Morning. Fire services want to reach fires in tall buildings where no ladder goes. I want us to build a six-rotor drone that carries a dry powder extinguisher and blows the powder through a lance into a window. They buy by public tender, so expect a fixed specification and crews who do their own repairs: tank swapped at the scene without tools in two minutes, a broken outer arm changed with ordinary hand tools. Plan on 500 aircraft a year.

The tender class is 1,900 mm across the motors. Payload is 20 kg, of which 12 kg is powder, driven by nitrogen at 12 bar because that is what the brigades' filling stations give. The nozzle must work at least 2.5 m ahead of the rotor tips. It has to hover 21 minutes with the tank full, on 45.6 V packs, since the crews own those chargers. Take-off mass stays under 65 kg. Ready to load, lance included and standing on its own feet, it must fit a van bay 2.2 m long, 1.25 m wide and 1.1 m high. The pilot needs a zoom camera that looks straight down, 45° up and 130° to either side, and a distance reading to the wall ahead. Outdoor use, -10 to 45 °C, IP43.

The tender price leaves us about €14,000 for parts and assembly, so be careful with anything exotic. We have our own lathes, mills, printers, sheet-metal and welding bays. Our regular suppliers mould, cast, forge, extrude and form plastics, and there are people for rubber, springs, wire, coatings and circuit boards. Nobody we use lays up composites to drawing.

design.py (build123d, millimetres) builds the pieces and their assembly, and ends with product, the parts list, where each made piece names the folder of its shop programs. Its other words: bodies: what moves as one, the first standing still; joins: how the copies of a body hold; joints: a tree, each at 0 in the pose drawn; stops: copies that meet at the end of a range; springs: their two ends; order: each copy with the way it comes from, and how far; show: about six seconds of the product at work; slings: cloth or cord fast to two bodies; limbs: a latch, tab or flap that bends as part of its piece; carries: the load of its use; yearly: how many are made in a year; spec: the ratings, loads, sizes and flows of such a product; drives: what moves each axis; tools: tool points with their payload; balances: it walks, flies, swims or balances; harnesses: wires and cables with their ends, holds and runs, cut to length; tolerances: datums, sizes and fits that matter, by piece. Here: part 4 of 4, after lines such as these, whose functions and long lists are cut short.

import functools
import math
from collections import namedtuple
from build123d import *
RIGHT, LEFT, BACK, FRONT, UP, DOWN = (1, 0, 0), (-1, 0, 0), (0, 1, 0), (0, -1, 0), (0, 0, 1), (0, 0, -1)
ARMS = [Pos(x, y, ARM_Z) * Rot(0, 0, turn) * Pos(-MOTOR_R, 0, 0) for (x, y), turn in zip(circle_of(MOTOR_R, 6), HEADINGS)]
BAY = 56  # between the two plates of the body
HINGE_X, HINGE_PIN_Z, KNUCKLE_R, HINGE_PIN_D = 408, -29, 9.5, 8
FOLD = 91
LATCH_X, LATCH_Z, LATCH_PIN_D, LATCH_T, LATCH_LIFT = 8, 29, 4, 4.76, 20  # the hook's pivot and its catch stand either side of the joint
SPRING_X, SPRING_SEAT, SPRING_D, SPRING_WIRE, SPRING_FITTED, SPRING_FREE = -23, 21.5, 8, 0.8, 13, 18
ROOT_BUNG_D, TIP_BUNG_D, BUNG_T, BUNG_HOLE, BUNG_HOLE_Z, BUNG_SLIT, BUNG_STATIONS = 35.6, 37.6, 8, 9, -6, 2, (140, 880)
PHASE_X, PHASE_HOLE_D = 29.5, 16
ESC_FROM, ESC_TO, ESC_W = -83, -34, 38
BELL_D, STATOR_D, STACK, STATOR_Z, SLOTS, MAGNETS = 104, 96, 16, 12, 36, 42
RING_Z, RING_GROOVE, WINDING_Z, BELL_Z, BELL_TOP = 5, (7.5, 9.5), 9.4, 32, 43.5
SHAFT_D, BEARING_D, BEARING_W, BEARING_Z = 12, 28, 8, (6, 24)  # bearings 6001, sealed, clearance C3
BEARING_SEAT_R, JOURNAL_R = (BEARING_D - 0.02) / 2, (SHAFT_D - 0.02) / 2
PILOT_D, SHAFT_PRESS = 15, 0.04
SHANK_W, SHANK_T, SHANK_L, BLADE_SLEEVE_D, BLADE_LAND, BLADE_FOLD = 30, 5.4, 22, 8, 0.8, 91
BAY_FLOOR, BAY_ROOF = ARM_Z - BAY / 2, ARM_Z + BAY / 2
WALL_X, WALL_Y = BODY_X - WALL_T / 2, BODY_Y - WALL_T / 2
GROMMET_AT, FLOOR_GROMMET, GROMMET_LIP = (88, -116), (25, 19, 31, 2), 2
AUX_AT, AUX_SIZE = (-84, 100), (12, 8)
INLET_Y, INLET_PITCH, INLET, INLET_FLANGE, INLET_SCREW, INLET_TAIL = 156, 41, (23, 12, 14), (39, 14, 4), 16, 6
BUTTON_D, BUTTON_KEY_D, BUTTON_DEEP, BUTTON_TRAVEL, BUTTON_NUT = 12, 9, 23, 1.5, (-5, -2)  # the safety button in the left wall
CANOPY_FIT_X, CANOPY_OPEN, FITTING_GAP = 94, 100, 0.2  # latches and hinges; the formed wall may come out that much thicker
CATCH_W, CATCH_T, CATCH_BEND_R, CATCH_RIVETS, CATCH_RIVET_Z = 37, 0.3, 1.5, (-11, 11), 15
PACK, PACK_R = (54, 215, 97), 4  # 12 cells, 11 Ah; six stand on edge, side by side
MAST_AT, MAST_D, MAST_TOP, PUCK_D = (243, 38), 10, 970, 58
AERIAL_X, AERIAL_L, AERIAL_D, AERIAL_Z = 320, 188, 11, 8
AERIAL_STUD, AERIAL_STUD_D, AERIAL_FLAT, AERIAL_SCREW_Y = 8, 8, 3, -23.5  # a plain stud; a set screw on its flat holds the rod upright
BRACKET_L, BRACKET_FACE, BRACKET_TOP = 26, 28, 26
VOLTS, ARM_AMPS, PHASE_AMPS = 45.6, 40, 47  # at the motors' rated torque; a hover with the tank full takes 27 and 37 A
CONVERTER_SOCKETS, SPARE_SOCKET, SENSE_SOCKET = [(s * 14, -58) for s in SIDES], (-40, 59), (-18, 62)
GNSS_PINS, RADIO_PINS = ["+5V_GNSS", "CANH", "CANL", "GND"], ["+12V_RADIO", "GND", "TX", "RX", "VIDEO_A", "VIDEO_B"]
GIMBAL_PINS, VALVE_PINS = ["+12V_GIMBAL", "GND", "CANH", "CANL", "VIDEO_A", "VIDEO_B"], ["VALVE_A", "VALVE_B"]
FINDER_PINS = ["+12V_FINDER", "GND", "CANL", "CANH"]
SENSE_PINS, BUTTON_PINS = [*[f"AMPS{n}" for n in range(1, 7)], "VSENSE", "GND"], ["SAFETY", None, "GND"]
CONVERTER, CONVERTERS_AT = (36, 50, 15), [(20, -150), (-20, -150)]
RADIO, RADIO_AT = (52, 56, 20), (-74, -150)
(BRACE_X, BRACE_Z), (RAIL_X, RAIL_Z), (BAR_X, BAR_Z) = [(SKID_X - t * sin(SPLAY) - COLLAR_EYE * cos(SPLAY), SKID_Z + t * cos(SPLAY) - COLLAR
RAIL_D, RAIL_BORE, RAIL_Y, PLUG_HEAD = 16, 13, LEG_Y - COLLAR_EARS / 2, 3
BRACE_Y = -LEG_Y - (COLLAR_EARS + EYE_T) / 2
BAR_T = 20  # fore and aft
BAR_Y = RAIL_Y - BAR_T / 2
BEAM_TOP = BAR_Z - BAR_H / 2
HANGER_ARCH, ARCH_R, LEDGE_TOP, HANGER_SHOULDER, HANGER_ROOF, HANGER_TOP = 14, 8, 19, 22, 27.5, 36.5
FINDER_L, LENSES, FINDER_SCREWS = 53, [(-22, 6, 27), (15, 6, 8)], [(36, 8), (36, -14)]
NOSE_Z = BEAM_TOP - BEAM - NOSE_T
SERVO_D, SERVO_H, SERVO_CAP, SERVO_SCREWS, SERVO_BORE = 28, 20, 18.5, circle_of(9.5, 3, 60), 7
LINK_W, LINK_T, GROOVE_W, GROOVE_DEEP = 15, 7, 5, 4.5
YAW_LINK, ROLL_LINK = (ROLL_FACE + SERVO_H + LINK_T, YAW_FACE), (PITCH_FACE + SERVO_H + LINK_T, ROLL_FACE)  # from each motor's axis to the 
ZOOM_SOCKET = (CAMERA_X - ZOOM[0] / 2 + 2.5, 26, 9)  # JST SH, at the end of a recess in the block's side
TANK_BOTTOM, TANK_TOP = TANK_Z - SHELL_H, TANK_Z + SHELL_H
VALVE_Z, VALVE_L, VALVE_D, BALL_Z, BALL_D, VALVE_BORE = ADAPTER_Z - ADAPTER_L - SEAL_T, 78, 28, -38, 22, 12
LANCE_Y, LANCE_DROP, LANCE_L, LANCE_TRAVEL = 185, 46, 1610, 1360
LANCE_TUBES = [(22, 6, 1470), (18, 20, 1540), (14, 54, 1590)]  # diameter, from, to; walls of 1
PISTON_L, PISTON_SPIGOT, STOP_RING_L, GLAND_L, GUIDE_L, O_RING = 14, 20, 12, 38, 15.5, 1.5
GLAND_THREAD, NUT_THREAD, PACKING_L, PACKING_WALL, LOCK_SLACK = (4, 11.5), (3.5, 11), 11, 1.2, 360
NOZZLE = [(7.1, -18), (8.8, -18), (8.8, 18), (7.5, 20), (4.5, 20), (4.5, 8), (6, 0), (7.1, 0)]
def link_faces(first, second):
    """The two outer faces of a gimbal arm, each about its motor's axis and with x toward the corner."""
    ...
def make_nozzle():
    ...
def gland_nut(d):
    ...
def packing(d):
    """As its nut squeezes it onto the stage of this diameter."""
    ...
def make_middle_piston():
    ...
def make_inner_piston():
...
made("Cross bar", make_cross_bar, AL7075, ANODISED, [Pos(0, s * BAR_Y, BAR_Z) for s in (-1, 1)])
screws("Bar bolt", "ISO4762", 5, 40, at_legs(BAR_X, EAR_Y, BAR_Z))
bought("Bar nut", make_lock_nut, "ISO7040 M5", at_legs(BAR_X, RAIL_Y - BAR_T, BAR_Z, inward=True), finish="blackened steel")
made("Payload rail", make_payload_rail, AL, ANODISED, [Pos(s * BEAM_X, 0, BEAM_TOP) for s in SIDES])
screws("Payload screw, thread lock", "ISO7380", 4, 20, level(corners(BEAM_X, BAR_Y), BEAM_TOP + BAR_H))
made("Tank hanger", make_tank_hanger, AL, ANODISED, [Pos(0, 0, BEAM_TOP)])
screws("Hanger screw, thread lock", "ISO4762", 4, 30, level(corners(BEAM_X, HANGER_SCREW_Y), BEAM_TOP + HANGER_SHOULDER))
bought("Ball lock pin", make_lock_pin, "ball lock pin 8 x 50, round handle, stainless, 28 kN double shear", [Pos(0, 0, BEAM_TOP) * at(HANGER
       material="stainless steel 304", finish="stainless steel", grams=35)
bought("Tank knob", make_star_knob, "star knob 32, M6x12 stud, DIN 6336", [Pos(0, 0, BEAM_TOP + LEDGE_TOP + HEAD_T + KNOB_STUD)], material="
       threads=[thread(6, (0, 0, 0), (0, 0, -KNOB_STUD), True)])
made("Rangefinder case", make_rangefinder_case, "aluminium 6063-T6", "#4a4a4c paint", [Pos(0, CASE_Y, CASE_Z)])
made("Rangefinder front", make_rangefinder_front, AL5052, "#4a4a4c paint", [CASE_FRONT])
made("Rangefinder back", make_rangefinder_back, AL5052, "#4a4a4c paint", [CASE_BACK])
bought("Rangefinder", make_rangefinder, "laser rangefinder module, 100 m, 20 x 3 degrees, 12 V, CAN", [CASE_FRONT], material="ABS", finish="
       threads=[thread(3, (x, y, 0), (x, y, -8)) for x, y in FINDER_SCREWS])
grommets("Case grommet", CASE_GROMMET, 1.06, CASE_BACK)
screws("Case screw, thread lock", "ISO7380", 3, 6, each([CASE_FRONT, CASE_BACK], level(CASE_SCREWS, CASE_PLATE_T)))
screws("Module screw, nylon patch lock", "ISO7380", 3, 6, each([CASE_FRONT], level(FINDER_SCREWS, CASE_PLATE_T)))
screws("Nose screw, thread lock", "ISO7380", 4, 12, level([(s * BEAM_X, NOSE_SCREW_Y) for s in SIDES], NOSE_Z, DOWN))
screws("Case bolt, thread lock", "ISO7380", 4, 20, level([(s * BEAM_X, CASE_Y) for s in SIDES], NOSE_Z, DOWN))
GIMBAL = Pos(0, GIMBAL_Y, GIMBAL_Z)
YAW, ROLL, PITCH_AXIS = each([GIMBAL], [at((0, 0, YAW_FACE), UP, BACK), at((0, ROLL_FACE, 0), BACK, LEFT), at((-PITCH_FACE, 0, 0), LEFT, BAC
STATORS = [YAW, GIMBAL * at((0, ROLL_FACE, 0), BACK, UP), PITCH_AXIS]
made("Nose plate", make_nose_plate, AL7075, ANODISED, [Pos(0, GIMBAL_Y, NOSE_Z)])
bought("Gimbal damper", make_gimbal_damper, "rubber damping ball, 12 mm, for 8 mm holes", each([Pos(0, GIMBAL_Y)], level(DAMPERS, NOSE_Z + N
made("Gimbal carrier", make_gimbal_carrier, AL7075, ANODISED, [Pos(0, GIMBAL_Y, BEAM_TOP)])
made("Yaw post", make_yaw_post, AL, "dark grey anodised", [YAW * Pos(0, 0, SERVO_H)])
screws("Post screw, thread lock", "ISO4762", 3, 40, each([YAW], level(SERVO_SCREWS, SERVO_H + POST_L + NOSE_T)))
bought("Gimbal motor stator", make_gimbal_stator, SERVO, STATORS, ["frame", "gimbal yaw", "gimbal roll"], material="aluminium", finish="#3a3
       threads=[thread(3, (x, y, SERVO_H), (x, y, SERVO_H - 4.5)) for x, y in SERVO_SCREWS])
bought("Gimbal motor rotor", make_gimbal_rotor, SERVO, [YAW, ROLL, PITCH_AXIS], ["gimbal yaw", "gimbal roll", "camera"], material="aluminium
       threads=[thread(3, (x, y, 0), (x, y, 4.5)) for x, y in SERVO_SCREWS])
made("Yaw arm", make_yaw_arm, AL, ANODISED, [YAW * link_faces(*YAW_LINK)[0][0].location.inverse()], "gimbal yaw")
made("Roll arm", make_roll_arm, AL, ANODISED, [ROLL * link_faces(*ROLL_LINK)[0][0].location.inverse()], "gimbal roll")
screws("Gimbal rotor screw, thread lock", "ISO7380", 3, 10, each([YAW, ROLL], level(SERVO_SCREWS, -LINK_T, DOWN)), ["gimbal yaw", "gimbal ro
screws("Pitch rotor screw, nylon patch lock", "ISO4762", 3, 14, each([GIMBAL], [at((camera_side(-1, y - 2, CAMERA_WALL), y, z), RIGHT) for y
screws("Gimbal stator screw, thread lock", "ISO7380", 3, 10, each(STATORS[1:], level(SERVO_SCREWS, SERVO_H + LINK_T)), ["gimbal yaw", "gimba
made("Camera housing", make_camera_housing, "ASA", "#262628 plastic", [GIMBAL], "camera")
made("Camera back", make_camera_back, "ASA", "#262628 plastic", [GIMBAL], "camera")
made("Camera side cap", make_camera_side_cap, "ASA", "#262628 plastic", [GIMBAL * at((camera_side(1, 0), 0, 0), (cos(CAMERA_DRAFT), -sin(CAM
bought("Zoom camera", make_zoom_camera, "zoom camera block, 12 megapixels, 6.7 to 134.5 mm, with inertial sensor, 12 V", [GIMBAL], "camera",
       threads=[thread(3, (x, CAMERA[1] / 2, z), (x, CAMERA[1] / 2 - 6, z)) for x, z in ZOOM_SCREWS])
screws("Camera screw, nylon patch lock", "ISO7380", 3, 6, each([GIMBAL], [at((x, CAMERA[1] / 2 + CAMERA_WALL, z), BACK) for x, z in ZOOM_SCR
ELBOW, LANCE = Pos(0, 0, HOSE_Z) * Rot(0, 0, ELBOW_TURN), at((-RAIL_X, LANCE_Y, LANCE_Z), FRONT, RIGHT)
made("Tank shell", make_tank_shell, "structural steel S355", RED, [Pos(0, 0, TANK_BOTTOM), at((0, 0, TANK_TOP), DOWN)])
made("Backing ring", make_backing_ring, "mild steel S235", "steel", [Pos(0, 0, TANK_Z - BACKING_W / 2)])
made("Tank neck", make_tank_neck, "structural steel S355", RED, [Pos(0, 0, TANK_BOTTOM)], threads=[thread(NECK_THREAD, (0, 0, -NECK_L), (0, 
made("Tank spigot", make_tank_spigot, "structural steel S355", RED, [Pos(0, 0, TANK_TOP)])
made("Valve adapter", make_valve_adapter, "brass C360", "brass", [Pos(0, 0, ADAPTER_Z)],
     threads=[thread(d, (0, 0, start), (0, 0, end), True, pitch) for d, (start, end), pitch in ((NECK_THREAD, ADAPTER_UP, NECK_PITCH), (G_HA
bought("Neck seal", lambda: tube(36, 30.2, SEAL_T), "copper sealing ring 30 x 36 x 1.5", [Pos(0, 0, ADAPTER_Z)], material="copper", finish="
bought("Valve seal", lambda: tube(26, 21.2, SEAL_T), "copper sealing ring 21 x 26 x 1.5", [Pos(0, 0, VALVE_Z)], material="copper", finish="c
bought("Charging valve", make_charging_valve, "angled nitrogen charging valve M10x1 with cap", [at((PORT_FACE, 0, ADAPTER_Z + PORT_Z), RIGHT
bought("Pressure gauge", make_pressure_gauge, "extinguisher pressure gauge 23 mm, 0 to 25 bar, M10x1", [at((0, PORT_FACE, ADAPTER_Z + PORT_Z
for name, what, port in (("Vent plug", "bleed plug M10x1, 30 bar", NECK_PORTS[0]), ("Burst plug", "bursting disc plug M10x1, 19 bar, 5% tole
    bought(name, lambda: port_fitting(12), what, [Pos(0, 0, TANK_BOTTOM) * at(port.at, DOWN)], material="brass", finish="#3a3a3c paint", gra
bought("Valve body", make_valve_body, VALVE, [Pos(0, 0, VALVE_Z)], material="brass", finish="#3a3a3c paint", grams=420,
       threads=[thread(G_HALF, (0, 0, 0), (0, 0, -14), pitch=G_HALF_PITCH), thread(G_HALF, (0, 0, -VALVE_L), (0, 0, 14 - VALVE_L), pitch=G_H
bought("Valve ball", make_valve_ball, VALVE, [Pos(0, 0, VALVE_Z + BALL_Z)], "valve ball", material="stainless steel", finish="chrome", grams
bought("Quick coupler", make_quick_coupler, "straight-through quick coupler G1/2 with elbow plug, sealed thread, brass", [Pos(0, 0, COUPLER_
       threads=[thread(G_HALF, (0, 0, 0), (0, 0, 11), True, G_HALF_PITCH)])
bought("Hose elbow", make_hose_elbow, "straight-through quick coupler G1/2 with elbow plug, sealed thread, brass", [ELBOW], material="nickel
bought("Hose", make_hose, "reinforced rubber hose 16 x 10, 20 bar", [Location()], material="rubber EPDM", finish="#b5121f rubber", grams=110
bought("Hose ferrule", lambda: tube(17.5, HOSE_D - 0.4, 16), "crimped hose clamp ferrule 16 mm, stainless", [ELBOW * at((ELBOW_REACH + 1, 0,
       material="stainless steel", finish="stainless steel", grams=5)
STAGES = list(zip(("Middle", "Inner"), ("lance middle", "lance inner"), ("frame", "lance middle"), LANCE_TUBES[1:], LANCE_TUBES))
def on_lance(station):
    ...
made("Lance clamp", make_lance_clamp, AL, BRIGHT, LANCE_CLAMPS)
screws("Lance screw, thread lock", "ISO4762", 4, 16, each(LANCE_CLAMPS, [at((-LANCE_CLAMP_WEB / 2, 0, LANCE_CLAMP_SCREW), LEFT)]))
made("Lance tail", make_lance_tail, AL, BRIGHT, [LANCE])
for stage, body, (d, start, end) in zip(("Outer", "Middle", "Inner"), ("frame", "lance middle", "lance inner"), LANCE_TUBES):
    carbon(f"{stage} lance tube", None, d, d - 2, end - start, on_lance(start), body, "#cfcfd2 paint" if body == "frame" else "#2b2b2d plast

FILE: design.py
for (stage, body, outer, (d, start, _), (_, _, mouth)), makers in zip(STAGES, ((make_middle_piston, make_middle_stop_ring, make_middle_gland, make_middle_gland_nut, make_middle_guide_bush),
                                                                             (make_inner_piston, make_inner_stop_ring, make_inner_gland, make_inner_gland_nut, make_inner_guide_bush))):
    made(f"{stage} piston", makers[0], AL, ANODISED, on_lance(start), body)
    made(f"{stage} stop ring", makers[1], AL, ANODISED, on_lance(mouth - LANCE_TRAVEL), body)
    made(f"{stage} gland", makers[2], AL, "dark grey anodised", on_lance(mouth), outer, threads=[thread(d + 6, *[(0, 0, z) for z in GLAND_THREAD], True, 1)])
    made(f"{stage} gland nut", makers[3], AL, "dark grey anodised", on_lance(mouth), f"{body} lock", threads=[thread(d + 6, *[(0, 0, z) for z in NUT_THREAD], pitch=1)])
    made(f"{stage} guide bush", makers[4], "acetal (POM)", "black plastic", on_lance(mouth), outer)
    bought(f"{stage} piston seal", functools.partial(o_ring, d - 0.5), f"ORING {d - 0.5}x{O_RING}", on_lance(start - PISTON_L / 2), body)
    bought(f"{stage} gland ring", functools.partial(packing, d), f"EPDM sleeve {d} x 1 wall, cut to 13.5", on_lance(mouth + GUIDE_L), outer,
           material="rubber EPDM", finish="black rubber", grams=0.9)
made("Nozzle", make_nozzle, AL, "dark grey anodised", on_lance(LANCE_TUBES[2][2]), "lance inner")


def copies(name):
    shape = PIECES[name].make()
    return [place * shape for place in PIECES[name].places]


if __name__ == "__main__":
    assembly = Compound(children=[
        *copies("Arm root"),  # Arm root
        *copies("Root collar"),  # Root collar
        *copies("Root tube"),  # Root tube
        *copies("Side root tube"),  # Side root tube
        *copies("Hinge fork"),  # Hinge fork
        *copies("Root rivet"),  # Root rivet
        *copies("Fork rivet"),  # Fork rivet
        *copies("Hinge tongue"),  # Hinge tongue
        *copies("Tongue rivet"),  # Tongue rivet
        *copies("Hinge bush"),  # Hinge bush
        *copies("Hinge pin"),  # Hinge pin
        *copies("Friction washer"),  # Friction washer
        *copies("Hinge washer"),  # Hinge washer
        *copies("Disc spring"),  # Disc spring
        *copies("Hinge nut"),  # Hinge nut
        *copies("Latch hook"),  # Latch hook
        *copies("Latch spring"),  # Latch spring
        *copies("Latch pivot"),  # Latch pivot
        *copies("Catch pin"),  # Catch pin
        *copies("Arm tube"),  # Arm tube
        *copies("Motor clamp"),  # Motor clamp
        *copies("Clamp screw, thread lock"),  # Clamp screw, thread lock
        *copies("Clamp rivet"),  # Clamp rivet
        *copies("End cap"),  # End cap
        *copies("Tip mesh"),  # Tip mesh
        *copies("Controller floor"),  # Controller floor
        *copies("Slot liner"),  # Slot liner
        *copies("Root bung"),  # Root bung
        *copies("Tip bung"),  # Tip bung
        *copies("Controller housing"),  # Controller housing
        *copies("Housing screw, thread lock"),  # Housing screw, thread lock
        *copies("Speed controller"),  # Speed controller
        *copies("Motor base"),  # Motor base
        *copies("Motor screw, thread lock"),  # Motor screw, thread lock
        *copies("Phase bush"),  # Phase bush
        *copies("Motor stator"),  # Motor stator
        *copies("Motor winding"),  # Motor winding
        *copies("Motor rotor"),  # Motor rotor
        *copies("Motor bell"),  # Motor bell
        *copies("Motor shaft"),  # Motor shaft
        *copies("Bearing outer ring"),  # Bearing outer ring
        *copies("Bearing inner ring"),  # Bearing inner ring
        *copies("Bearing spacer"),  # Bearing spacer
        *copies("Shaft retainer"),  # Shaft retainer
        *copies("Retainer screw, thread lock"),  # Retainer screw, thread lock
        *copies("Hub plate"),  # Hub plate
        *copies("Hub block"),  # Hub block
        *copies("Hub screw, thread lock"),  # Hub screw, thread lock
        *copies("CCW propeller blade"),  # CCW propeller blade
        *copies("CW propeller blade"),  # CW propeller blade
        *copies("Pivot sleeve"),  # Pivot sleeve
        *copies("Wave washer"),  # Wave washer
        *copies("Pivot bolt"),  # Pivot bolt
        *copies("Pivot nut"),  # Pivot nut
        *copies("Lower plate"),  # Lower plate
        *copies("Deck"),  # Deck
        *copies("Front wall"),  # Front wall
        *copies("Rear wall"),  # Rear wall
        *copies("Side wall"),  # Side wall
        *copies("Plate screw, thread lock"),  # Plate screw, thread lock
        *copies("Deck screw, thread lock"),  # Deck screw, thread lock
        *copies("Belly housing"),  # Belly housing
        *copies("Drain mesh"),  # Drain mesh
        *copies("Clinch nut"),  # Clinch nut
        *copies("Floor grommet"),  # Floor grommet
        *copies("Wall grommet"),  # Wall grommet
        *copies("Safety button body"),  # Safety button body
        *copies("Safety button"),  # Safety button
        *copies("Safety button nut"),  # Safety button nut
        *copies("Service cover"),  # Service cover
        *copies("Cover nut"),  # Cover nut
        *copies("Cover screw, nylon patch lock"),  # Cover screw, nylon patch lock
        *copies("Belly screw, nylon patch lock"),  # Belly screw, nylon patch lock
        *copies("Canopy"),  # Canopy
        *copies("Canopy gasket"),  # Canopy gasket
        *copies("Canopy latch"),  # Canopy latch
        *copies("Latch rivet"),  # Latch rivet
        *copies("Canopy hinge fixed leaf"),  # Canopy hinge fixed leaf
        *copies("Canopy hinge moving leaf"),  # Canopy hinge moving leaf
        *copies("Canopy rivet"),  # Canopy rivet
        *copies("Wall rivet"),  # Wall rivet
        *copies("Canopy stay"),  # Canopy stay
        *copies("Lower stay rivet"),  # Lower stay rivet
        *copies("Upper stay rivet"),  # Upper stay rivet
        *copies("Battery tray"),  # Battery tray
        *copies("Tray pad"),  # Tray pad
        *copies("Side liner"),  # Side liner
        *copies("End liner"),  # End liner
        *copies("Battery"),  # Battery
        *copies("Tray strap"),  # Tray strap
        *copies("Socket bridge"),  # Socket bridge
        *copies("Bridge nut"),  # Bridge nut
        *copies("Bridge screw, thread lock"),  # Bridge screw, thread lock
        *copies("Pack socket"),  # Pack socket
        *copies("Socket screw, nylon patch lock"),  # Socket screw, nylon patch lock
        *copies("Mast foot"),  # Mast foot
        *copies("Mast screw, thread lock"),  # Mast screw, thread lock
        *copies("Mast"),  # Mast
        *copies("Positioning antenna"),  # Positioning antenna
        *copies("Antenna bracket"),  # Antenna bracket
        *copies("Rod antenna"),  # Rod antenna
        *copies("Antenna screw, nylon patch lock"),  # Antenna screw, nylon patch lock
        *copies("Power board"),  # Power board
        *copies("Flight control board"),  # Flight control board
        *copies("Board standoff"),  # Board standoff
        *copies("Board screw, thread lock"),  # Board screw, thread lock
        *copies("Board damper"),  # Board damper
        *copies("Damper screw, thread lock"),  # Damper screw, thread lock
        *copies("Converter 12 V"),  # Converter 12 V
        *copies("Converter 5 V"),  # Converter 5 V
        *copies("Radio"),  # Radio
        *copies("Payload socket"),  # Payload socket
        *copies("Leg socket"),  # Leg socket
        *copies("Leg screw, thread lock"),  # Leg screw, thread lock
        *copies("Leg tube"),  # Leg tube
        *copies("Leg bolt"),  # Leg bolt
        *copies("Leg nut"),  # Leg nut
        *copies("Skid tee"),  # Skid tee
        *copies("Tee rivet"),  # Tee rivet
        *copies("Skid"),  # Skid
        *copies("Skid foot"),  # Skid foot
        *copies("Leg collar"),  # Leg collar
        *copies("Side rail"),  # Side rail
        *copies("Rail plug"),  # Rail plug
        *copies("Rail screw, thread lock"),  # Rail screw, thread lock
        *copies("Cross brace"),  # Cross brace
        *copies("Brace end"),  # Brace end
        *copies("Brace bolt"),  # Brace bolt
        *copies("Brace nut"),  # Brace nut
        *copies("Cross bar"),  # Cross bar
        *copies("Bar bolt"),  # Bar bolt
        *copies("Bar nut"),  # Bar nut
        *copies("Payload rail"),  # Payload rail
        *copies("Payload screw, thread lock"),  # Payload screw, thread lock
        *copies("Tank hanger"),  # Tank hanger
        *copies("Hanger screw, thread lock"),  # Hanger screw, thread lock
        *copies("Ball lock pin"),  # Ball lock pin
        *copies("Tank knob"),  # Tank knob
        *copies("Rangefinder case"),  # Rangefinder case
        *copies("Rangefinder front"),  # Rangefinder front
        *copies("Rangefinder back"),  # Rangefinder back
        *copies("Rangefinder"),  # Rangefinder
        *copies("Case grommet"),  # Case grommet
        *copies("Case screw, thread lock"),  # Case screw, thread lock
        *copies("Module screw, nylon patch lock"),  # Module screw, nylon patch lock
        *copies("Nose screw, thread lock"),  # Nose screw, thread lock
        *copies("Case bolt, thread lock"),  # Case bolt, thread lock
        *copies("Nose plate"),  # Nose plate
        *copies("Gimbal damper"),  # Gimbal damper
        *copies("Gimbal carrier"),  # Gimbal carrier
        *copies("Yaw post"),  # Yaw post
        *copies("Post screw, thread lock"),  # Post screw, thread lock
        *copies("Gimbal motor stator"),  # Gimbal motor stator
        *copies("Gimbal motor rotor"),  # Gimbal motor rotor
        *copies("Yaw arm"),  # Yaw arm
        *copies("Roll arm"),  # Roll arm
        *copies("Gimbal rotor screw, thread lock"),  # Gimbal rotor screw, thread lock
        *copies("Pitch rotor screw, nylon patch lock"),  # Pitch rotor screw, nylon patch lock
        *copies("Gimbal stator screw, thread lock"),  # Gimbal stator screw, thread lock
        *copies("Camera housing"),  # Camera housing
        *copies("Camera back"),  # Camera back
        *copies("Camera side cap"),  # Camera side cap
        *copies("Zoom camera"),  # Zoom camera
        *copies("Camera screw, nylon patch lock"),  # Camera screw, nylon patch lock
        *copies("Tank shell"),  # Tank shell
        *copies("Backing ring"),  # Backing ring
        *copies("Tank neck"),  # Tank neck
        *copies("Tank spigot"),  # Tank spigot
        *copies("Valve adapter"),  # Valve adapter
        *copies("Neck seal"),  # Neck seal
        *copies("Valve seal"),  # Valve seal
        *copies("Charging valve"),  # Charging valve
        *copies("Pressure gauge"),  # Pressure gauge
        *copies("Burst plug"),  # Burst plug
        *copies("Vent plug"),  # Vent plug
        *copies("Valve body"),  # Valve body
        *copies("Valve ball"),  # Valve ball
        *copies("Quick coupler"),  # Quick coupler
        *copies("Hose elbow"),  # Hose elbow
        *copies("Hose"),  # Hose
        *copies("Hose ferrule"),  # Hose ferrule
        *copies("Lance clamp"),  # Lance clamp
        *copies("Lance screw, thread lock"),  # Lance screw, thread lock
        *copies("Lance tail"),  # Lance tail
        *copies("Outer lance tube"),  # Outer lance tube
        *copies("Middle lance tube"),  # Middle lance tube
        *copies("Inner lance tube"),  # Inner lance tube
        *copies("Middle piston"),  # Middle piston
        *copies("Middle stop ring"),  # Middle stop ring
        *copies("Middle gland"),  # Middle gland
        *copies("Middle gland nut"),  # Middle gland nut
        *copies("Middle guide bush"),  # Middle guide bush
        *copies("Middle piston seal"),  # Middle piston seal
        *copies("Middle gland ring"),  # Middle gland ring
        *copies("Inner piston"),  # Inner piston
        *copies("Inner stop ring"),  # Inner stop ring
        *copies("Inner gland"),  # Inner gland
        *copies("Inner gland nut"),  # Inner gland nut
        *copies("Inner guide bush"),  # Inner guide bush
        *copies("Inner piston seal"),  # Inner piston seal
        *copies("Inner gland ring"),  # Inner gland ring
        *copies("Nozzle"),  # Nozzle
    ])


# ======== How it is joined, how it moves and how it goes together
def every(*names):
    return [f"{name}-{k + 1}" for name in names for k in range(len(PIECES[name].places))]


def share(name, k, shares=6):
    """The copies of a piece that belong to arm, leg or side k."""
    count = len(PIECES[name].places) // shares
    return every(name)[k * count:(k + 1) * count]


def spot(frame, x=0, y=0, z=0):
    return [round(v, 3) for v in (frame * Pos(x, y, z)).position]


def aim(frame, way):
    return [round(v, 6) for v in (frame * Pos(*way)).position - frame.position]


def joined(first, second, kind):
    """Joins each copy of the first piece to its own copy of the second."""
    first, second = (every(p) if isinstance(p, str) else p for p in (first, second))
    return [[copy, second[k * len(second) // len(first)], kind] for k, copy in enumerate(first)]


def put(what, way=None, travel=40, frame=Location(), **more):
    return {"put": every(what) if isinstance(what, str) else what, **({"from": aim(frame, way), "travel": travel} if way else {}), **more}


def fasten(names, travel=30):
    """Screws, nuts and rivets go in along their own axes; those that point the same way, in one step."""
    ways = {}
    for copy in every(names) if isinstance(names, str) else names:
        name, _, number = copy.rpartition("-")
        ways.setdefault(tuple(aim(PIECES[name].places[int(number) - 1], UP)), []).append(copy)
    return [put(batch, way, travel) for way, batch in ways.items()]


def group(name, *steps):
    return {"group": name, "steps": list(steps)}


def hinge(name, on, moves, frame, point=(0, 0, 0), axis=UP, **more):
    return {"name": name, "type": "hinge", "on": on, "moves": moves, "at": spot(frame, *point), "axis": aim(frame, axis), **more}


bodies = {"frame": []}
for name, piece in PIECES.items():
    owners = [piece.body] if isinstance(piece.body, str) else piece.body
    for k, owner in enumerate(owners):
        bodies.setdefault(owner, []).extend(share(name, k, len(owners)))

root_tubes = ["Side root tube-1", "Root tube-1", "Root tube-2", "Side root tube-2", "Root tube-3", "Root tube-4"]
collars = every("Leg collar")

joins = [join for pair in [
    (root_tubes, "Arm root", "glue"), (root_tubes, "Hinge fork", "glue"), ("Arm tube", "Hinge tongue", "glue"), ("End cap", "Arm tube", "glue"),
    ("Root rivet", root_tubes, "stake"), ("Fork rivet", root_tubes, "stake"), ("Tongue rivet", "Arm tube", "stake"), ("Clamp rivet", "Arm tube", "stake"), ("Tee rivet", "Leg tube", "stake"),
    (every("Latch rivet", "Canopy rivet"), "Canopy", "stake"), ("Wall rivet", "Rear wall", "stake"),
    ("Motor clamp", "Arm tube", "clamp"), ("Hinge bush", "Hinge tongue", "press"), ("Friction washer", "Hinge tongue", "glue"),
    ("Latch pivot", "Hinge fork", "press"), ("Catch pin", "Hinge tongue", "press"),
    ("Speed controller", "Controller housing", "glue"), ("Motor stator", "Motor base", "glue"), ("Motor rotor", "Motor bell", "glue"), ("Motor shaft", "Motor bell", "press"),
    ("Bearing outer ring", "Motor base", "press"), ("Phase bush", "Controller housing", "glue"), ("Slot liner", "Controller floor", "glue"),
    ("Root collar", "Arm root", "press"), ("Root bung", "Arm root", "press"), ("Tip bung", "Arm tube", "press"),
    ("Tip mesh", "Arm tube", "glue"), ("Drain mesh", ["Front wall-1", "Front wall-1", "Belly housing-1"], "glue"),
    ("Floor grommet", "Lower plate", "snap"), ("Wall grommet", ["Side wall-1"], "snap"), ("Case grommet", "Rangefinder back", "snap"),
    ("Cover nut", "Deck", "press"), ("Bridge nut", "Socket bridge", "press"), ("Tray pad", "Battery tray", "rests"),
    ("Clinch nut", "Lower plate", "press"), ("Board standoff", "Lower plate", "press"), (every("Converter 12 V", "Converter 5 V", "Radio", "Payload socket"), "Lower plate", "glue"),
    ("Canopy gasket", "Deck", "glue"), (every("Side liner", "End liner"), "Battery tray", "glue"), *[([strap] * 2, every("Battery")[::5], "tie") for strap in every("Tray strap")],  # each strap binds all six packs
    ("Mast", "Mast foot", "glue"), ("Positioning antenna", "Mast", "glue"), ("Antenna bracket", "Side root tube", "glue"),
    ("Leg tube", "Skid tee", "glue"), ("Skid tee", "Skid", "glue"), ("Skid foot", "Skid", "press"),
    (collars[:8], "Leg tube", "clamp"), (collars[8:], every("Leg tube")[::2], "clamp"), ("Rail plug", "Side rail", "glue"), ("Brace end", "Cross brace", "glue"),
    ("Gimbal damper", "Nose plate", "snap"), ("Gimbal damper", "Gimbal carrier", "snap"), (every("Camera back", "Camera side cap"), "Camera housing", "glue"),
    (["Tank shell-2", "Backing ring-1", "Tank neck-1"], ["Tank shell-1"], "weld"), ("Tank spigot", ["Tank shell-2"], "weld"),  # MIG, all round; the girth seam is ground flush
    ("Ball lock pin", "Tank hanger", "snap"),  # its balls lock behind the hanger until its button is pressed
    ("Hose ferrule", "Hose", "crimp"), (every("Hose elbow", "Lance tail"), "Hose", "press"),
    ("Lance clamp", ["Side rail-2"], "clamp"), ("Lance clamp", "Outer lance tube", "clamp"), (every("Lance tail", "Middle gland"), "Outer lance tube", "glue"),
    (every("Middle piston", "Middle stop ring", "Inner gland"), "Middle lance tube", "glue"), (every("Inner piston", "Inner stop ring", "Nozzle"), "Inner lance tube", "glue"),
] for join in joined(*pair)]

PARKED = 20  # the folded blades then pass the lance
joints, stops, drives, springs = [], [], [], []
for k, frame in enumerate(HINGES):
    n = k + 1
    joints += [hinge(f"latch {n}", "frame", LATCH[k], frame, (-LATCH_X, 0, LATCH_Z), FRONT, range=[0, LATCH_LIFT]),
               hinge(f"fold {n}", "frame", ARM[k], frame, (0, 0, HINGE_PIN_Z), BACK, range=[0, FOLD],
                     after={f"latch {n}": LATCH_LIFT, f"rotor {n}": PARKED, f"blade fold {2 * n - 1}": 85, f"blade fold {2 * n}": -85}, holds_by=[f"Latch hook-{n}", f"Catch pin-{n}"]),  # folded, the friction washers hold it
               hinge(f"rotor {n}", ARM[k], ROTOR[k], MOTORS[k], (0, 0, STATOR_Z + STACK / 2))]
    stops += [{"joint": f"fold {n}", "at": end, "between": [f"Hinge tongue-{n}", f"Hinge fork-{n}"]} for end in (0, FOLD)]
    stops += [{"joint": f"latch {n}", "at": LATCH_LIFT, "between": [f"Latch hook-{n}", f"Hinge fork-{n}"]}]
    springs += [{"copy": f"Latch spring-{n}", "from": ["frame", spot(frame, SPRING_X, 0, SPRING_SEAT)], "to": [LATCH[k], spot(frame, SPRING_X, 0, SPRING_SEAT + SPRING_FITTED)]}]
    drives += [{"joint": f"rotor {n}", "by": [f"Motor stator-{n}", f"Motor rotor-{n}"], "rated": 4.5, "peak": 8, "speed": 4560 * 6, "brake": False}]  # 0.095 N m an ampere; the speed is that without load
for k, frame in enumerate(PIVOTS):
    joints += [hinge(f"blade fold {k + 1}", ROTOR[k // 2], BLADES[k], frame, (0, 0, HUB_H / 2), range=[-BLADE_FOLD, BLADE_FOLD], holds_by=[f"Wave washer-{k + 1}", *bodies[BLADES[k]]])]
for k, (name, on, moves, frame, axis, travel) in enumerate([("gimbal yaw", "frame", "gimbal yaw", YAW, UP, [-150, 150]), ("gimbal roll", "gimbal yaw", "gimbal roll", ROLL, UP, [-45, 45]),
                                                            ("gimbal pitch", "gimbal roll", "camera", PITCH_AXIS, UP, [-110, 60])]):
    joints += [hinge(name, on, moves, frame, (0, 0, SERVO_H / 2), axis, range=travel)]
    drives += [{"joint": name, "by": [f"Gimbal motor stator-{k + 1}", f"Gimbal motor rotor-{k + 1}"], "rated": 0.04, "peak": 0.08, "speed": 180, "brake": False}]  # to steady the camera; the operator aims it more slowly
for (stage, body, outer, (_, _, tip), (_, _, mouth)), (ahead, reach) in zip(STAGES, (("Inner gland-1", GLAND_L), ("Nozzle-1", -NOZZLE[0][1]))):
    backs_off = 360 * (tip - reach - mouth - max(z for _, z in gland_nut(0)))
    joints += [{"name": f"{body} lock", "type": "screw", "on": outer, "moves": f"{body} lock", "at": spot(LANCE, 0, 0, mouth + NUT_THREAD[0]), "axis": FRONT, "pitch": 1,
                "range": [0, backs_off]},  # at 0 it stands on its squeezed sleeve
               {"name": body, "type": "slide", "on": outer, "moves": body, "at": spot(LANCE, 0, 0, mouth), "axis": FRONT, "range": [0, LANCE_TRAVEL],
                "after": {f"{body} lock": LOCK_SLACK}, "holds_by": [f"{stage} gland ring-1", f"{stage} lance tube-1"]}]  # a slackened stage can also turn
    stops += [{"joint": f"{body} lock", "at": backs_off, "between": [f"{stage} gland nut-1", ahead]},
              {"joint": body, "at": LANCE_TRAVEL, "between": [f"{stage} stop ring-1", f"{stage} guide bush-1"]},
              {"joint": body, "at": 0, "between": [f"{stage} piston-1", "Lance tail-1" if outer == "frame" else "Middle piston-1"]}]
limbs = [{"name": f"canopy latch {n}", "of": f"Canopy latch-{n}", "box": [[-CATCH_W, -20, -2], [CATCH_W, CATCH_RIVET_Z - 3, 16]], "at": spot(frame, 0, CATCH_RIVET_Z - 3, CATCH_T / 2), "axis": aim(frame, LEFT), "range": [0, 8]}
         for n, frame in enumerate(CATCHES, 1)]
joints += [hinge("canopy", "frame", "canopy", KNUCKLES[0], axis=RIGHT, range=[0, CANOPY_OPEN], after={limb["name"]: limb["range"][1] for limb in limbs}),
           hinge("powder valve", "frame", "valve ball", Pos(0, 0, VALVE_Z + BALL_Z), axis=BACK, range=[0, 90]),
           {"name": "safety button", "type": "slide", "on": "frame", "moves": "safety button", "at": spot(BUTTON_AT), "axis": RIGHT, "range": [0, BUTTON_TRAVEL]}]
drives += [{"joint": "powder valve", "by": ["Valve body-1", "Valve ball-1"], "rated": 2, "peak": 2.5, "speed": 90, "brake": False}]


def gear_steps(side):
    legs, frame = (2 * side, 2 * side + 1), LEGS[2 * side]
    ends = list(zip(legs, (FRONT, BACK)))
    return [group(f"landing gear {side + 1}", put(share("Skid", side, 2)),
                  *[put([f"Skid tee-{k + 1}"], way, 200) for k, way in ends], put(share("Leg tube", side, 2), UP, 45, frame), *fasten(share("Tee rivet", side, 2)),
                  *[put([f"Skid foot-{k + 1}"], way, 45) for k, way in ends], put([collars[8 + side]], UP, 460, frame),
                  put([collars[2 * k] for k in legs], UP, 340, frame), put([collars[2 * k + 1] for k in legs], UP, 150, frame)),
            put([f"@landing gear {side + 1}"], DOWN, 50, frame), *fasten(share("Leg bolt", side, 2), 50), *fasten(share("Leg nut", side, 2), 15)]


def root_steps(k):
    def fit(name, way=None, travel=40):
        return put(share(name, k), way, travel, ARMS[k])

    bracket = [] if k % 3 else [put([f"Antenna bracket-{k // 3 + 1}"], RIGHT, 100, ARMS[k])]
    return [group(f"stub {k + 1}", fit("Arm root"), fit("Root collar", RIGHT, 90), put([root_tubes[k]], RIGHT, 60, ARMS[k]), *fasten(share("Root rivet", k), 15), *bracket,
                  fit("Hinge fork", RIGHT, 55), *fasten(share("Fork rivet", k), 15)),
            put([f"@stub {k + 1}"], UP, 70)]


def arm_steps(k):
    def fit(name, way=None, travel=40):
        return put([f"{name} {k + 1}"] if name[0] == "@" else share(name, k), way, travel, ARMS[k])

    lower, upper = map(list, zip(share("Bearing outer ring", k), share("Bearing inner ring", k)))
    return [group(f"bell {k + 1}", fit("Motor bell"), fit("Motor shaft", UP, 45), fit("Motor rotor", DOWN)),
            group(f"motor {k + 1}", fit("Motor base"), put(lower, DOWN), fit("Bearing spacer", UP), put(upper, UP), put(share("Motor stator", k) + share("Motor winding", k), UP),
                  fit("@bell", UP), fit("Shaft retainer", DOWN), fit("Retainer screw, thread lock", DOWN), fit("Controller housing", DOWN), fit("Motor screw, thread lock", DOWN),
                  fit("Phase bush", DOWN), fit("Speed controller", DOWN)),
            group(f"outer arm {k + 1}", fit("Hinge tongue"), *fasten(share("Hinge bush", k)), *fasten(share("Friction washer", k)), fit("Catch pin", FRONT),
                  fit("Arm tube", RIGHT, 70), *fasten(share("Tongue rivet", k)),
                  fit("Motor clamp", RIGHT, 105), fit("Clamp screw, thread lock", FRONT), *fasten(share("Clamp rivet", k)), fit("Controller floor", UP), fit("Slot liner", UP),
                  fit("@motor", UP), fit("Housing screw, thread lock", DOWN, 70)),
            put([f"@outer arm {k + 1}"], RIGHT, 80, ARMS[k], turn={"at": spot(HINGES[k], 0, 0, HINGE_PIN_Z), "axis": aim(ARMS[k], BACK), "angle": 45}),
            fit("Hinge pin", FRONT, 60), fit("Hinge washer", BACK, 20), *[put([disc], BACK, 20, ARMS[k]) for disc in share("Disc spring", k)],
            fit("Hinge nut", BACK, 20), fit("Latch spring", UP), fit("Latch hook", UP), fit("Latch pivot", FRONT),
            fit("Tip bung", RIGHT, 130), fit("Root bung", LEFT, 20), fit("Tip mesh", RIGHT), fit("End cap", RIGHT)]


def propeller_steps(k):
    lower, upper = share("Hub plate", k)
    return [group(f"propeller {k + 1}", put([lower]), put(share("Hub block", k) + share("Pivot sleeve", k), UP), put(bodies[BLADES[2 * k]] + bodies[BLADES[2 * k + 1]], UP),
                  put(share("Wave washer", k), UP), put([upper], UP), *fasten(share("Pivot bolt", k)), *fasten(share("Pivot nut", k))),
            put([f"@propeller {k + 1}"], UP), *fasten(share("Hub screw, thread lock", k))]


def stage_steps(stage):
    return group(f"{stage.lower()} stage", put(f"{stage} lance tube"), put(f"{stage} stop ring", BACK, 140), put(f"{stage} piston", BACK), put(f"{stage} piston seal", BACK))


def gland_steps(stage):
    return [put(f"{stage} gland", FRONT, 50), put([f"@{stage.lower()} stage"], FRONT, LANCE_L), *[put(f"{stage} {name}", FRONT, 150) for name in ("guide bush", "gland ring", "gland nut")]]


def servo(k):
    return [f"Gimbal motor stator-{k}", f"Gimbal motor rotor-{k}"]


order = [
    put("Lower plate"), put("Board standoff", DOWN), put("Clinch nut", UP), put("Floor grommet", UP), put("Leg socket", DOWN), *fasten("Leg screw, thread lock"),
    group("right wall", put(["Side wall-1"]), put("Wall grommet", RIGHT, 15)),
    group("left wall", put(["Side wall-2"]), put(every("Safety button body", "Safety button"), LEFT), put("Safety button nut", RIGHT)),
    group("front wall", put("Front wall"), put(["Drain mesh-1", "Drain mesh-2"], BACK)),
    put(["@right wall"], UP, 70), put(["@left wall"], UP, 70), put(["@front wall"], UP, 70), put("Rear wall", UP, 70),
    *[step for k in range(6) for step in root_steps(k)], *fasten("Plate screw, thread lock"),
    group("belly", put("Belly housing"), put(["Drain mesh-3"], UP)), put(["@belly"], DOWN), *fasten("Belly screw, nylon patch lock"),
    *gear_steps(0), *gear_steps(1), *[put([f"Rod antenna-{n}"], FRONT, 15, frame) for n, frame in enumerate(AERIALS, 1)], *fasten("Antenna screw, nylon patch lock"),
    group("brace", put("Cross brace"), put(["Brace end-1"], RIGHT), put(["Brace end-2"], LEFT)), put(["@brace"], FRONT), *fasten("Brace bolt", 35), *fasten("Brace nut"),
    put(["Cross bar-1"], BACK), put(["Cross bar-2"], FRONT), *fasten("Bar bolt", 40), *fasten("Bar nut"), put("Payload rail", DOWN), *fasten("Payload screw, thread lock"),
    put("Tank hanger", UP), *fasten("Hanger screw, thread lock", 35),
    group("rangefinder", put("Rangefinder front"), put("Rangefinder", BACK), *fasten("Module screw, nylon patch lock"), put("Rangefinder case", BACK), put("Rangefinder back", BACK), put("Case grommet", BACK), *fasten("Case screw, thread lock")),
    group("camera", put("Camera housing"), put(servo(3), LEFT), *fasten("Pitch rotor screw, nylon patch lock", 70), put("Zoom camera", BACK, 90), put("Camera back", BACK),
          *fasten("Camera screw, nylon patch lock"), put("Camera side cap", RIGHT)),
    group("gimbal head", put(servo(1)), put("Yaw arm", DOWN), *fasten(share("Gimbal rotor screw, thread lock", 0, 2)), put(servo(2), FRONT), *fasten(share("Gimbal stator screw, thread lock", 0, 2)),
          put("Roll arm", FRONT), *fasten(share("Gimbal rotor screw, thread lock", 1, 2)), put(["@camera"], RIGHT), *fasten(share("Gimbal stator screw, thread lock", 1, 2))),
    group("gimbal", put("Nose plate"), put("Gimbal damper", UP), put("Gimbal carrier", UP), put("Yaw post", DOWN), put(["@gimbal head"], DOWN), *fasten("Post screw, thread lock", 45)),
    put(["@gimbal"], DOWN), *fasten("Nose screw, thread lock"), put(["@rangefinder"], UP), *fasten("Case bolt, thread lock"),
    group("boards", put("Power board"), put("Board damper", UP), put("Flight control board", UP), *fasten("Damper screw, thread lock")),
    put(every("Converter 12 V", "Converter 5 V", "Radio", "Payload socket"), UP, 80), put(["@boards"], UP, 70), *fasten("Board screw, thread lock"),
    group("sockets", put("Socket bridge"), put("Bridge nut", UP, 10), put("Pack socket", DOWN, 20), *fasten("Socket screw, nylon patch lock")),
    put(["@sockets"], UP, 70), *fasten("Bridge screw, thread lock"),
    *[step for k in range(6) for step in arm_steps(k)],
    group("deck", put("Deck"), put("Cover nut", DOWN), put("Mast foot", UP), *fasten("Mast screw, thread lock"), put("Mast", UP), put("Positioning antenna", UP), put("Canopy gasket", UP)),
    put(["@deck"], UP), put("Battery tray", UP), *fasten("Deck screw, thread lock"), put("Service cover", UP), *fasten("Cover screw, nylon patch lock"),
    put("Tray pad", UP), put(every("Side liner", "End liner"), UP),
    *[put([pack], UP, 110) for pack in every("Battery")], put("Tray strap", in_place="threaded"), put("Canopy stay", UP), *fasten("Lower stay rivet"),
    group("canopy", put("Canopy"), put("Canopy latch", FRONT), *fasten("Latch rivet"), put(every("Canopy hinge fixed leaf", "Canopy hinge moving leaf"), BACK), *fasten("Canopy rivet")),
    put(["@canopy"], UP, 150), *fasten("Wall rivet"), *fasten("Upper stay rivet", 15),
    group("right rail", put(["Side rail-1"]), put(["Rail plug-1"], FRONT), put(["Rail plug-2"], BACK)), put(["@right rail"], LEFT),
    stage_steps("Middle"), stage_steps("Inner"),
    group("lance", put("Outer lance tube"), put(["Lance clamp-2"], BACK, 330), put(["Lance clamp-1"], BACK, 80), put(["Side rail-2"], BACK, 300), put(["Rail plug-3"], FRONT),
          put(["Rail plug-4"], BACK), *fasten("Lance screw, thread lock"), put("Lance tail", BACK), *gland_steps("Middle"), *gland_steps("Inner"), put("Nozzle", FRONT)),
    put(["@lance"], RIGHT), *fasten("Rail screw, thread lock"),
    group("tank", put(["Tank shell-1"]), put("Tank neck", DOWN), put("Backing ring", UP), put(["Tank shell-2"], UP), put("Tank spigot", UP)),
    group("extinguisher", put(["@tank"]), *fasten(every("Burst plug", "Vent plug")), put("Neck seal", DOWN), put("Valve adapter", DOWN), *fasten(every("Charging valve", "Pressure gauge")),
          put("Valve seal", DOWN), put(every("Valve body", "Valve ball"), DOWN), put(every("Quick coupler", "Hose elbow"), DOWN)),
    {"put": ["@extinguisher"], "path": [[0, 50, 0], [0, 0, -32], [0, 370, 0]]}, put("Ball lock pin", RIGHT, 65), put("Tank knob", UP),
    put(["Hose ferrule-1"], RIGHT, 30, ELBOW), put(["Hose ferrule-2"], BACK, 30), put("Hose", BACK),
    *[step for k in range(6) for step in propeller_steps(k)],
]

# ======== Wiring
# 45.6 V, 240 A   six packs > sockets on the deck > power board, a shunt for each pack > six speed controllers (40 A each, 27 in a hover) > three phases to each motor (47 A)
# 45.6 V, fused   power board > 12 V converter (3 A), 5 V converter (3 A), spare payload socket (7 A)
# 12 V, 2 A       converter > flight control board > a fuse each for the radio (1 A, with a store that outlasts any other fuse's blowing), the gimbal (1 A: three motors
#                 with their own drivers, then the camera), the rangefinder (0.5 A) and the valve's bridge (1 A)
# 5 V, 0.4 A      converter > flight control board (controller, inertial sensor, barometer) > fuse (0.5 A) > positioning antenna
# Signals         a throttle pulse to each speed controller's optocoupler, which keeps motor current out of the signal grounds; CAN to positioning antenna, gimbal and rangefinder;
#                 serial and video to the radio; the bus's voltage and each pack's current.
# Stop            comes by radio and ends the throttle pulses, which start only once the safety button has been pressed; pulling the six plugs on the deck takes all power off.
# Data pairs are twisted, also where a run lists only its braid or sleeve
# Silicone sealant fills the phase bushes and the cable grommets round their leads
COLOURS = {"+5V": "orange", "+5V_GNSS": "orange", "VBAT": "red", "GND": "black", "CANH": "yellow", "CANL": "green", "VIDEO_A": "blue", "VIDEO_B": "violet", "TX": "grey", "VALVE_A": "brown"}
POWER, CONTROL = "Power board-1", "Flight control board-1"
BAY_FRAME = Pos(0, 0, BAY_FLOOR)


def end(copy, by, frame, point, out, row=RIGHT, **more):
    return {"on": copy, "by": by, "at": spot(frame, *point), "out": aim(frame, out), "row": aim(frame, row), **more}


def socket(board, number, **more):
    return {"board": board, "ref": f"J{number}", **more}


def hold(frame, point, along, **how):
    return {**how, "at": spot(frame, *point), "along": aim(frame, along)}


def way(frame, *points):
    return [spot(frame, *point) for point in points]


def wires(nets, start, stop, size, amps, first_pin=1):
    return [[net, f"{start}.{first_pin + k}", f"{stop}.{k + 1}", f"{size} {COLOURS.get(net, 'red' if net[:3] in ('OUT', '+12') else 'white')}",
             amps if net.startswith(("+", "GND", "VBAT", "OUT", "VALVE", "PHASE")) else 0.02] for k, net in enumerate(nets) if net]


def lead(name, after, start, stop, length, points, nets, size, amps, **cover):
    return {"name": name, "after": after, "ends": {"a": start, "b": stop}, "runs": [{"via": ["a", length, *points, "b"], **cover}], "wires": wires(nets, "a", "b", size, amps)}


def arm_harnesses(k):
    n, arm = k + 1, ARMS[k]
    controller, inlet, rank = f"Speed controller-{n}", f"Pack socket-{n}", min(k, 5 - k)
    return [{"name": f"Arm {n}", "after": f"Hinge nut-{n}",
             "ends": {"esc": end(controller, "lead", BOXES[k], (ESC_TO, 0, 6), RIGHT, BACK), "power": socket(POWER, 6 + n, keyed="numbered sleeve"),
                      "throttle": socket(CONTROL, n, keyed="numbered sleeve")},
             "holds": {name: hold(arm, (x, 0, BUNG_HOLE_Z), LEFT, by=bung, after=bung) for name, x, bung in zip(("root", "tip"), BUNG_STATIONS, (f"Root bung-{n}", f"Tip bung-{n}"))},
             "runs": [["esc", 120, *way(arm, (945, 0, 14), (925, 0, -6)), "tip"],
                      {"via": ["tip", 785, *way(arm, (700, 0, -10), (HINGE_X, 0, -6), (250, 0, -8)), "root"], "cover": "braid"},
                      ["root", 85 if k % 3 else 70, "power"], {"via": ["root", 125 if k % 3 else 110, "throttle"], "cover": "twisted"}],
             "wires": [["GND", "power.1", "esc.1", "AWG10 silicone black", ARM_AMPS], ["VBAT", "power.2", "esc.4", "AWG10 silicone red", ARM_AMPS],
                       [f"THROTTLE{n}", "throttle.1", "esc.3", "AWG26 white", 0.02], ["GND", "throttle.2", "esc.2", "AWG26 black", 0.02]]},
            lead(f"Phases {n}", controller, end(f"Motor winding-{n}", "lead", MOTORS[k], (PHASE_X, 0, WINDING_Z), DOWN, BACK),
                 end(controller, "solder", BOXES[k], (ESC_TO, 0, 15.5), RIGHT, BACK, pitch=8), 85, way(BOXES[k], (PHASE_X, 0, 22), (12, 0, 9)), ["PHASE_U", "PHASE_V", "PHASE_W"], "AWG10 silicone", PHASE_AMPS),
            lead(f"Inlet {n}", "@sockets", end(inlet, "lead", INLET_SEATS[k], (0, 0, -INLET_TAIL), DOWN, pitch=11), socket(POWER, n, keyed="reaches only its own socket"),
                 (70, 57, 49)[rank], [], [f"GND>PACK{n}", "VBAT"], "AWG10 silicone", ARM_AMPS),
            lead(f"Pack {n}", f"Battery-{n}", end(f"Battery-{n}", "lead", PACKS[k], (0, PACK[1] / 2, 78), BACK), end(inlet, "XT90", INLET_SEATS[k], (0, 0, INLET[2]), UP, keyed="any of the six will do"),
                 (120, 115, 110)[rank], [], ["GND", "VBAT"], "AWG10 silicone", ARM_AMPS)]


def antenna_harness(n, side):
    crossing = [(-40, -92, 44), (70, -62, 46), (105, -6, 42)] if side > 0 else [(-90, -60, 44), (-105, -6, 42)]
    points = way(BAY_FRAME, *crossing, (side * 150, 0, 39), (side * 290, -side * 4, 39))
    return {"name": f"Antenna {n}", "after": "End cap-6",
            "ends": {"radio": end("Radio-1", "U.FL", BAY_FRAME, (RADIO_AT[0] + 14 * side, RADIO_AT[1] + 22, RADIO[2]), UP, exit=BACK, keyed="either will do"),
                     "rod": end(f"Rod antenna-{n}", "lead", AERIALS[n - 1], (0, AERIAL_STUD - BRACKET_FACE, AERIAL_Z), BACK)},
            "runs": [["radio", 480 if side > 0 else 370, *points, "rod"]], "cables": [{"kind": "coax", "d": 1.4, "from": "radio", "to": "rod", "amps": 0.1}]}

def gimbal_harness(n, arm, link, after, lengths):
    """Leaves a motor through its hollow shaft, lies in the arm's groove and ends on the next motor's driver."""
    (first, reach), (second, drop) = [(PIECES[arm].places[0] * face.location, size) for face, size in link_faces(*link)]
    floor = 1.3 - GROOVE_DEEP
    return {"name": arm, "after": after,
            "ends": {"a": end(f"Gimbal motor stator-{n}", "lead", STATORS[n - 1], (0, 0, SERVO_CAP), DOWN), "b": end(f"Gimbal motor stator-{n + 1}", "solder", STATORS[n], (0, 0, SERVO_H), UP, BACK, pitch=0.8)},
            "holds": {"c": hold(first, (reach - 16, 0, floor), RIGHT, tie=f"{arm}-1"), "d": hold(second, (24, 0, floor), LEFT, by="glue", on=f"{arm}-1")},
            "runs": [["a", lengths[0], *way(first, (0, 0, 3), (6, 0, -2.5)), "c", lengths[1], *way(first, (reach - 3, 0, -3)), "d", lengths[2], *way(second, (5, 0, 0)), "b"]],
            "wires": wires(GIMBAL_PINS, "a", "b", "AWG30 PTFE", 0.7)}


def payload_harness():
    leg, bar, brace = LEGS[0], Pos(0, BAR_T / 2 - BAR_Y, BAR_Z), Pos(0, BRACE_Y + RAIL_D / 2, BRACE_Z)
    nose = Pos(0, 0, NOSE_Z)
    runs = [["fc", 72, "floor", 170, *way(BAY_FRAME, (76, -107, 9), (*GROMMET_AT, -14)), "leg top", 33, "fork"],
            ["fork", 80, "bar outer", 52, "bar inner"], ["bar inner", 115, [10, -122, CASE_Z], "finder"], ["bar inner", 155, [22, -122, BAR_Z - 4], [0, -140, NOSE_Z], "nose", 112, "nose tip", 75, "gimbal"],
            ["fork", 139, "leg middle", 139, "leg low", 115, "brace outer", 142, "brace inner", 185, "valve"]]
    return {"name": "Payload", "after": "End cap-6",
            "ends": {"fc": socket(CONTROL, 10), "gimbal": end("Gimbal motor stator-1", "JST GH 6", YAW, (SERVO_D / 2, 0, 17.4), RIGHT, BACK),
                     "finder": end("Rangefinder-1", "JST GH 4", CASE_FRONT, (0, 0, -FINDER_L), DOWN), "valve": end("Valve body-1", "M8 3", Pos(0, 0, VALVE_Z + BALL_Z), (20, 12, 14), FRONT, after="Tank knob-1")},
            "holds": {"floor": hold(BAY_FRAME, (50, -88, 2.8), (1, -0.4, 0), by="tape", on="Lower plate-1"),
                      "leg top": hold(leg, (0, -18, 632), DOWN, tie="Leg tube-1"), "fork": hold(leg, (0, -18, 600), DOWN, tie="Leg tube-1"),
                      "leg middle": hold(leg, (0, -16.8, 465), DOWN, tie="Leg tube-1"), "leg low": hold(leg, (0, -16.8, 330), DOWN, tie="Leg tube-1"),
                      "bar outer": hold(bar, (120, 2.8, 0), LEFT, tie="Cross bar-1"), "bar inner": hold(bar, (70, 2.8, 0), LEFT, tie="Cross bar-1"),
                      "nose": hold(nose, (0, -205, -2.2), FRONT, by="tape", on="Nose plate-1"), "nose tip": hold(nose, (0, -315, -2.2), FRONT, by="tape", on="Nose plate-1"),
                      "brace outer": hold(brace, (195, 1.8, 0), LEFT, tie="Cross brace-1"), "brace inner": hold(brace, (55, 1.8, 0), LEFT, tie="Cross brace-1")},
            "runs": [{"via": via, "cover": "braid"} for via in runs],
            "wires": wires(GIMBAL_PINS, "fc", "gimbal", "AWG26", 0.8) + wires(FINDER_PINS, "fc", "finder", "AWG26", 0.15, 7) + wires(VALVE_PINS, "fc", "valve", "AWG26", 0.6, 11)}


harnesses = [harness for k in range(6) for harness in arm_harnesses(k)]
for n, (volts, (x, _), (_, y), inlet, amps) in enumerate(zip((12, 5), CONVERTER_SOCKETS, CONVERTERS_AT, (9, 8), (2, 0.4)), 1):
    converter, face = f"Converter {volts} V-1", y + CONVERTER[1] / 2
    harnesses += [lead(f"Converter {volts} V in", "@boards", end(converter, "lead", BAY_FRAME, (1.6 * x, face, 8), BACK), socket(POWER, 12 + n, keyed="either will do"), 46, [], ["GND", f"OUT{n}"], "AWG20 silicone", 0.8),
                  lead(f"Converter {volts} V out", "@boards", end(converter, "lead", BAY_FRAME, (0.5 * x, face, 8), BACK), socket(CONTROL, inlet), 90, [], [f"+{volts}V", "GND"], "AWG24 silicone", amps)]
harnesses += [
    lead("Battery sense", "@boards", socket(POWER, 16), socket(CONTROL, 12), 40, [], SENSE_PINS, "AWG28", 0.02),
    {"name": "Safety button", "after": "@boards",
     "ends": {"a": end("Safety button body-1", "solder", BUTTON_AT, (0, 0, -BUTTON_DEEP), DOWN, pitch=5), "b": socket(CONTROL, 13)},
     "holds": {"floor": hold(BAY_FRAME, (-115, -22, 1.6), RIGHT, by="tape", on="Lower plate-1")},
     "runs": [{"via": ["a", 75, *way(BAY_FRAME, (-140, -40, 10)), "floor", 125, *way(BAY_FRAME, (-75, -20, 16), (-40, -14, 46)), "b"], "cover": "twisted"}],
     "wires": [["SAFETY", "a.1", "b.1", "AWG26 white", 0.02], ["GND", "a.2", "b.3", "AWG26 black", 0.02]]},
    lead("Spare outlet", "@boards", end("Payload socket-1", "lead", BAY_FRAME, (*AUX_AT, 6), UP), socket(POWER, 15), 100, way(BAY_FRAME, (-62, 80, 46)), ["GND", "OUT3"], "AWG20 silicone", 5),
    lead("Radio", "@boards", socket(CONTROL, 7), end("Radio-1", "JST GH 6", BAY_FRAME, (RADIO_AT[0] + 16, RADIO_AT[1] + RADIO[1] / 2, 12), BACK), 95, [], RADIO_PINS, "AWG26", 0.5, cover="twisted"),
    {"name": "Positioning", "after": "@deck",
     "ends": {"a": end("Positioning antenna-1", "lead", Pos(*MAST_AT), (0, 0, MAST_TOP - 18), DOWN), "b": socket(CONTROL, 11)},
     "holds": {"floor": hold(BAY_FRAME, (88, 56, 2), LEFT, by="tape", on="Lower plate-1")},
     "runs": [{"via": ["a", 400, *way(BAY_FRAME, (*MAST_AT, 60), (235, MAST_AT[1], 36), (WALL_X, MAST_AT[1], BAY / 2), (165, 50, 26)), "floor", 105,
                       *way(BAY_FRAME, (55, 57, 22), (22, 64, 32)), "b"], "cover": "sleeve"}],
     "wires": wires(GNSS_PINS, "a", "b", "AWG26", 0.15)},
    antenna_harness(1, 1), antenna_harness(2, -1), payload_harness(),
    gimbal_harness(1, "Yaw arm", YAW_LINK, "Gimbal motor stator-2", (85, 55, 29)), gimbal_harness(2, "Roll arm", ROLL_LINK, "@camera", (60, 45, 29)),
    lead("Camera", "Pitch rotor screw, nylon patch lock-1", end("Gimbal motor stator-3", "lead", PITCH_AXIS, (0, 0, SERVO_CAP), DOWN),  # plugged in before the block slides home; its loop lies beside the block
         end("Zoom camera-1", "JST SH 6", GIMBAL, ZOOM_SOCKET, FRONT, UP, fitted_in_place=True), 105, way(GIMBAL, (-22, 0, 0), (-12, -12, 6), (-12, -12, 18), (-9, 5, 14)), GIMBAL_PINS, "AWG30 PTFE", 0.4),
]

spin = {f"rotor {k + 1}": 1 - 2 * (k % 2) for k in range(6)}  # 1 is anticlockwise from above


def flying(turns, moves, seconds):
    return {"move": {**{name: 360 * turns * sense + PARKED for name, sense in spin.items()}, **moves}, "seconds": seconds, "steady": True}


def lance(suffix, value):
    return {body + suffix: value for _, body, *_ in STAGES}


product = {
    "name": "Hexacopter fire-fighting drone",
    "yearly": 500,
    "pieces": {name: piece.entry for name, piece in PIECES.items()},
    "bodies": bodies, "joins": joins, "joints": joints, "stops": stops, "springs": springs, "limbs": limbs, "drives": drives, "order": order, "harnesses": harnesses,
    "slings": [["Canopy stay-1", "frame", "canopy"]],
    "tools": [{"on": "Tank hanger-1", "at": [0, 0, BEAM_TOP + LEDGE_TOP], "payload_kg": 20}],
    "carries": [{"on": ["Tank shell-1"], "newtons": 120}],  # 12 kg of powder
    "balances": True,
    "tolerances": {"Motor base": {"features": [{"at": [0, 0, z + BEARING_W / 2], "d": 2 * BEARING_SEAT_R, "size": "JS7", "ra": 0.8} for z in BEARING_Z]},
                   "Motor shaft": {"features": [{"at": [r, 0, z], "size": "js6", "ra": 0.8} for r, z in ((JOURNAL_R, BEARING_Z[1]), ((SHAFT_D + SHAFT_PRESS) / 2, BELL_Z + 5))]},
                   "Motor bell": {"features": [{"at": [0, 0, BELL_Z + 5], "d": SHAFT_D, "size": "H7"}]}},
    "show": [
        {"move": lance(" lock", LOCK_SLACK), "seconds": 0.2}, {"move": lance("", LANCE_TRAVEL / 2), "seconds": 0.7}, {"move": lance(" lock", 0), "seconds": 0.2},
        flying(3, {"gimbal yaw": 80, "gimbal pitch": -60, "gimbal roll": 30}, 1.2),
        flying(6, {"gimbal yaw": -10, "gimbal pitch": -5, "gimbal roll": 0, "powder valve": 90}, 1.2),
        flying(8, {"gimbal yaw": 0, "gimbal pitch": 0, "powder valve": 0}, 1),
        {"move": {**lance(" lock", LOCK_SLACK), **{f"blade fold {k + 1}": 85 - 170 * (k % 2) for k in range(12)}}, "seconds": 0.6},
        {"move": {**lance("", 0), **{name: LATCH_LIFT for name in LATCH}}, "seconds": 0.6},
        {"move": {**lance(" lock", 0), **{f"fold {k + 1}": FOLD for k in range(6)}}, "seconds": 1.2},
    ],
    "spec": {"grams": 41000, "size": [None, None, MAST_TOP], "volts": 45.6, "watts": 7200, "run_hours": 0.35, "ip": 43, "use": "outdoor", "celsius": [-10, 45],
             "loads": [{"in": "Tank shell-1", "bar": 12}, {"on": "Motor base-1", "newtons": 165, "way": UP, "at": spot(MOTORS[0], 0, 0, STATOR_Z)}],  # a rotor's peak thrust
             "flows": [{"of": "dry powder in nitrogen gas", "bar": 12, "in": [0, 0, TANK_BOTTOM - 5], "out": spot(LANCE, 0, 0, LANCE_L - 3),
                        "open": {"powder valve": 90}, "shut": {"powder valve": 0}, "bore": 7}]},
}
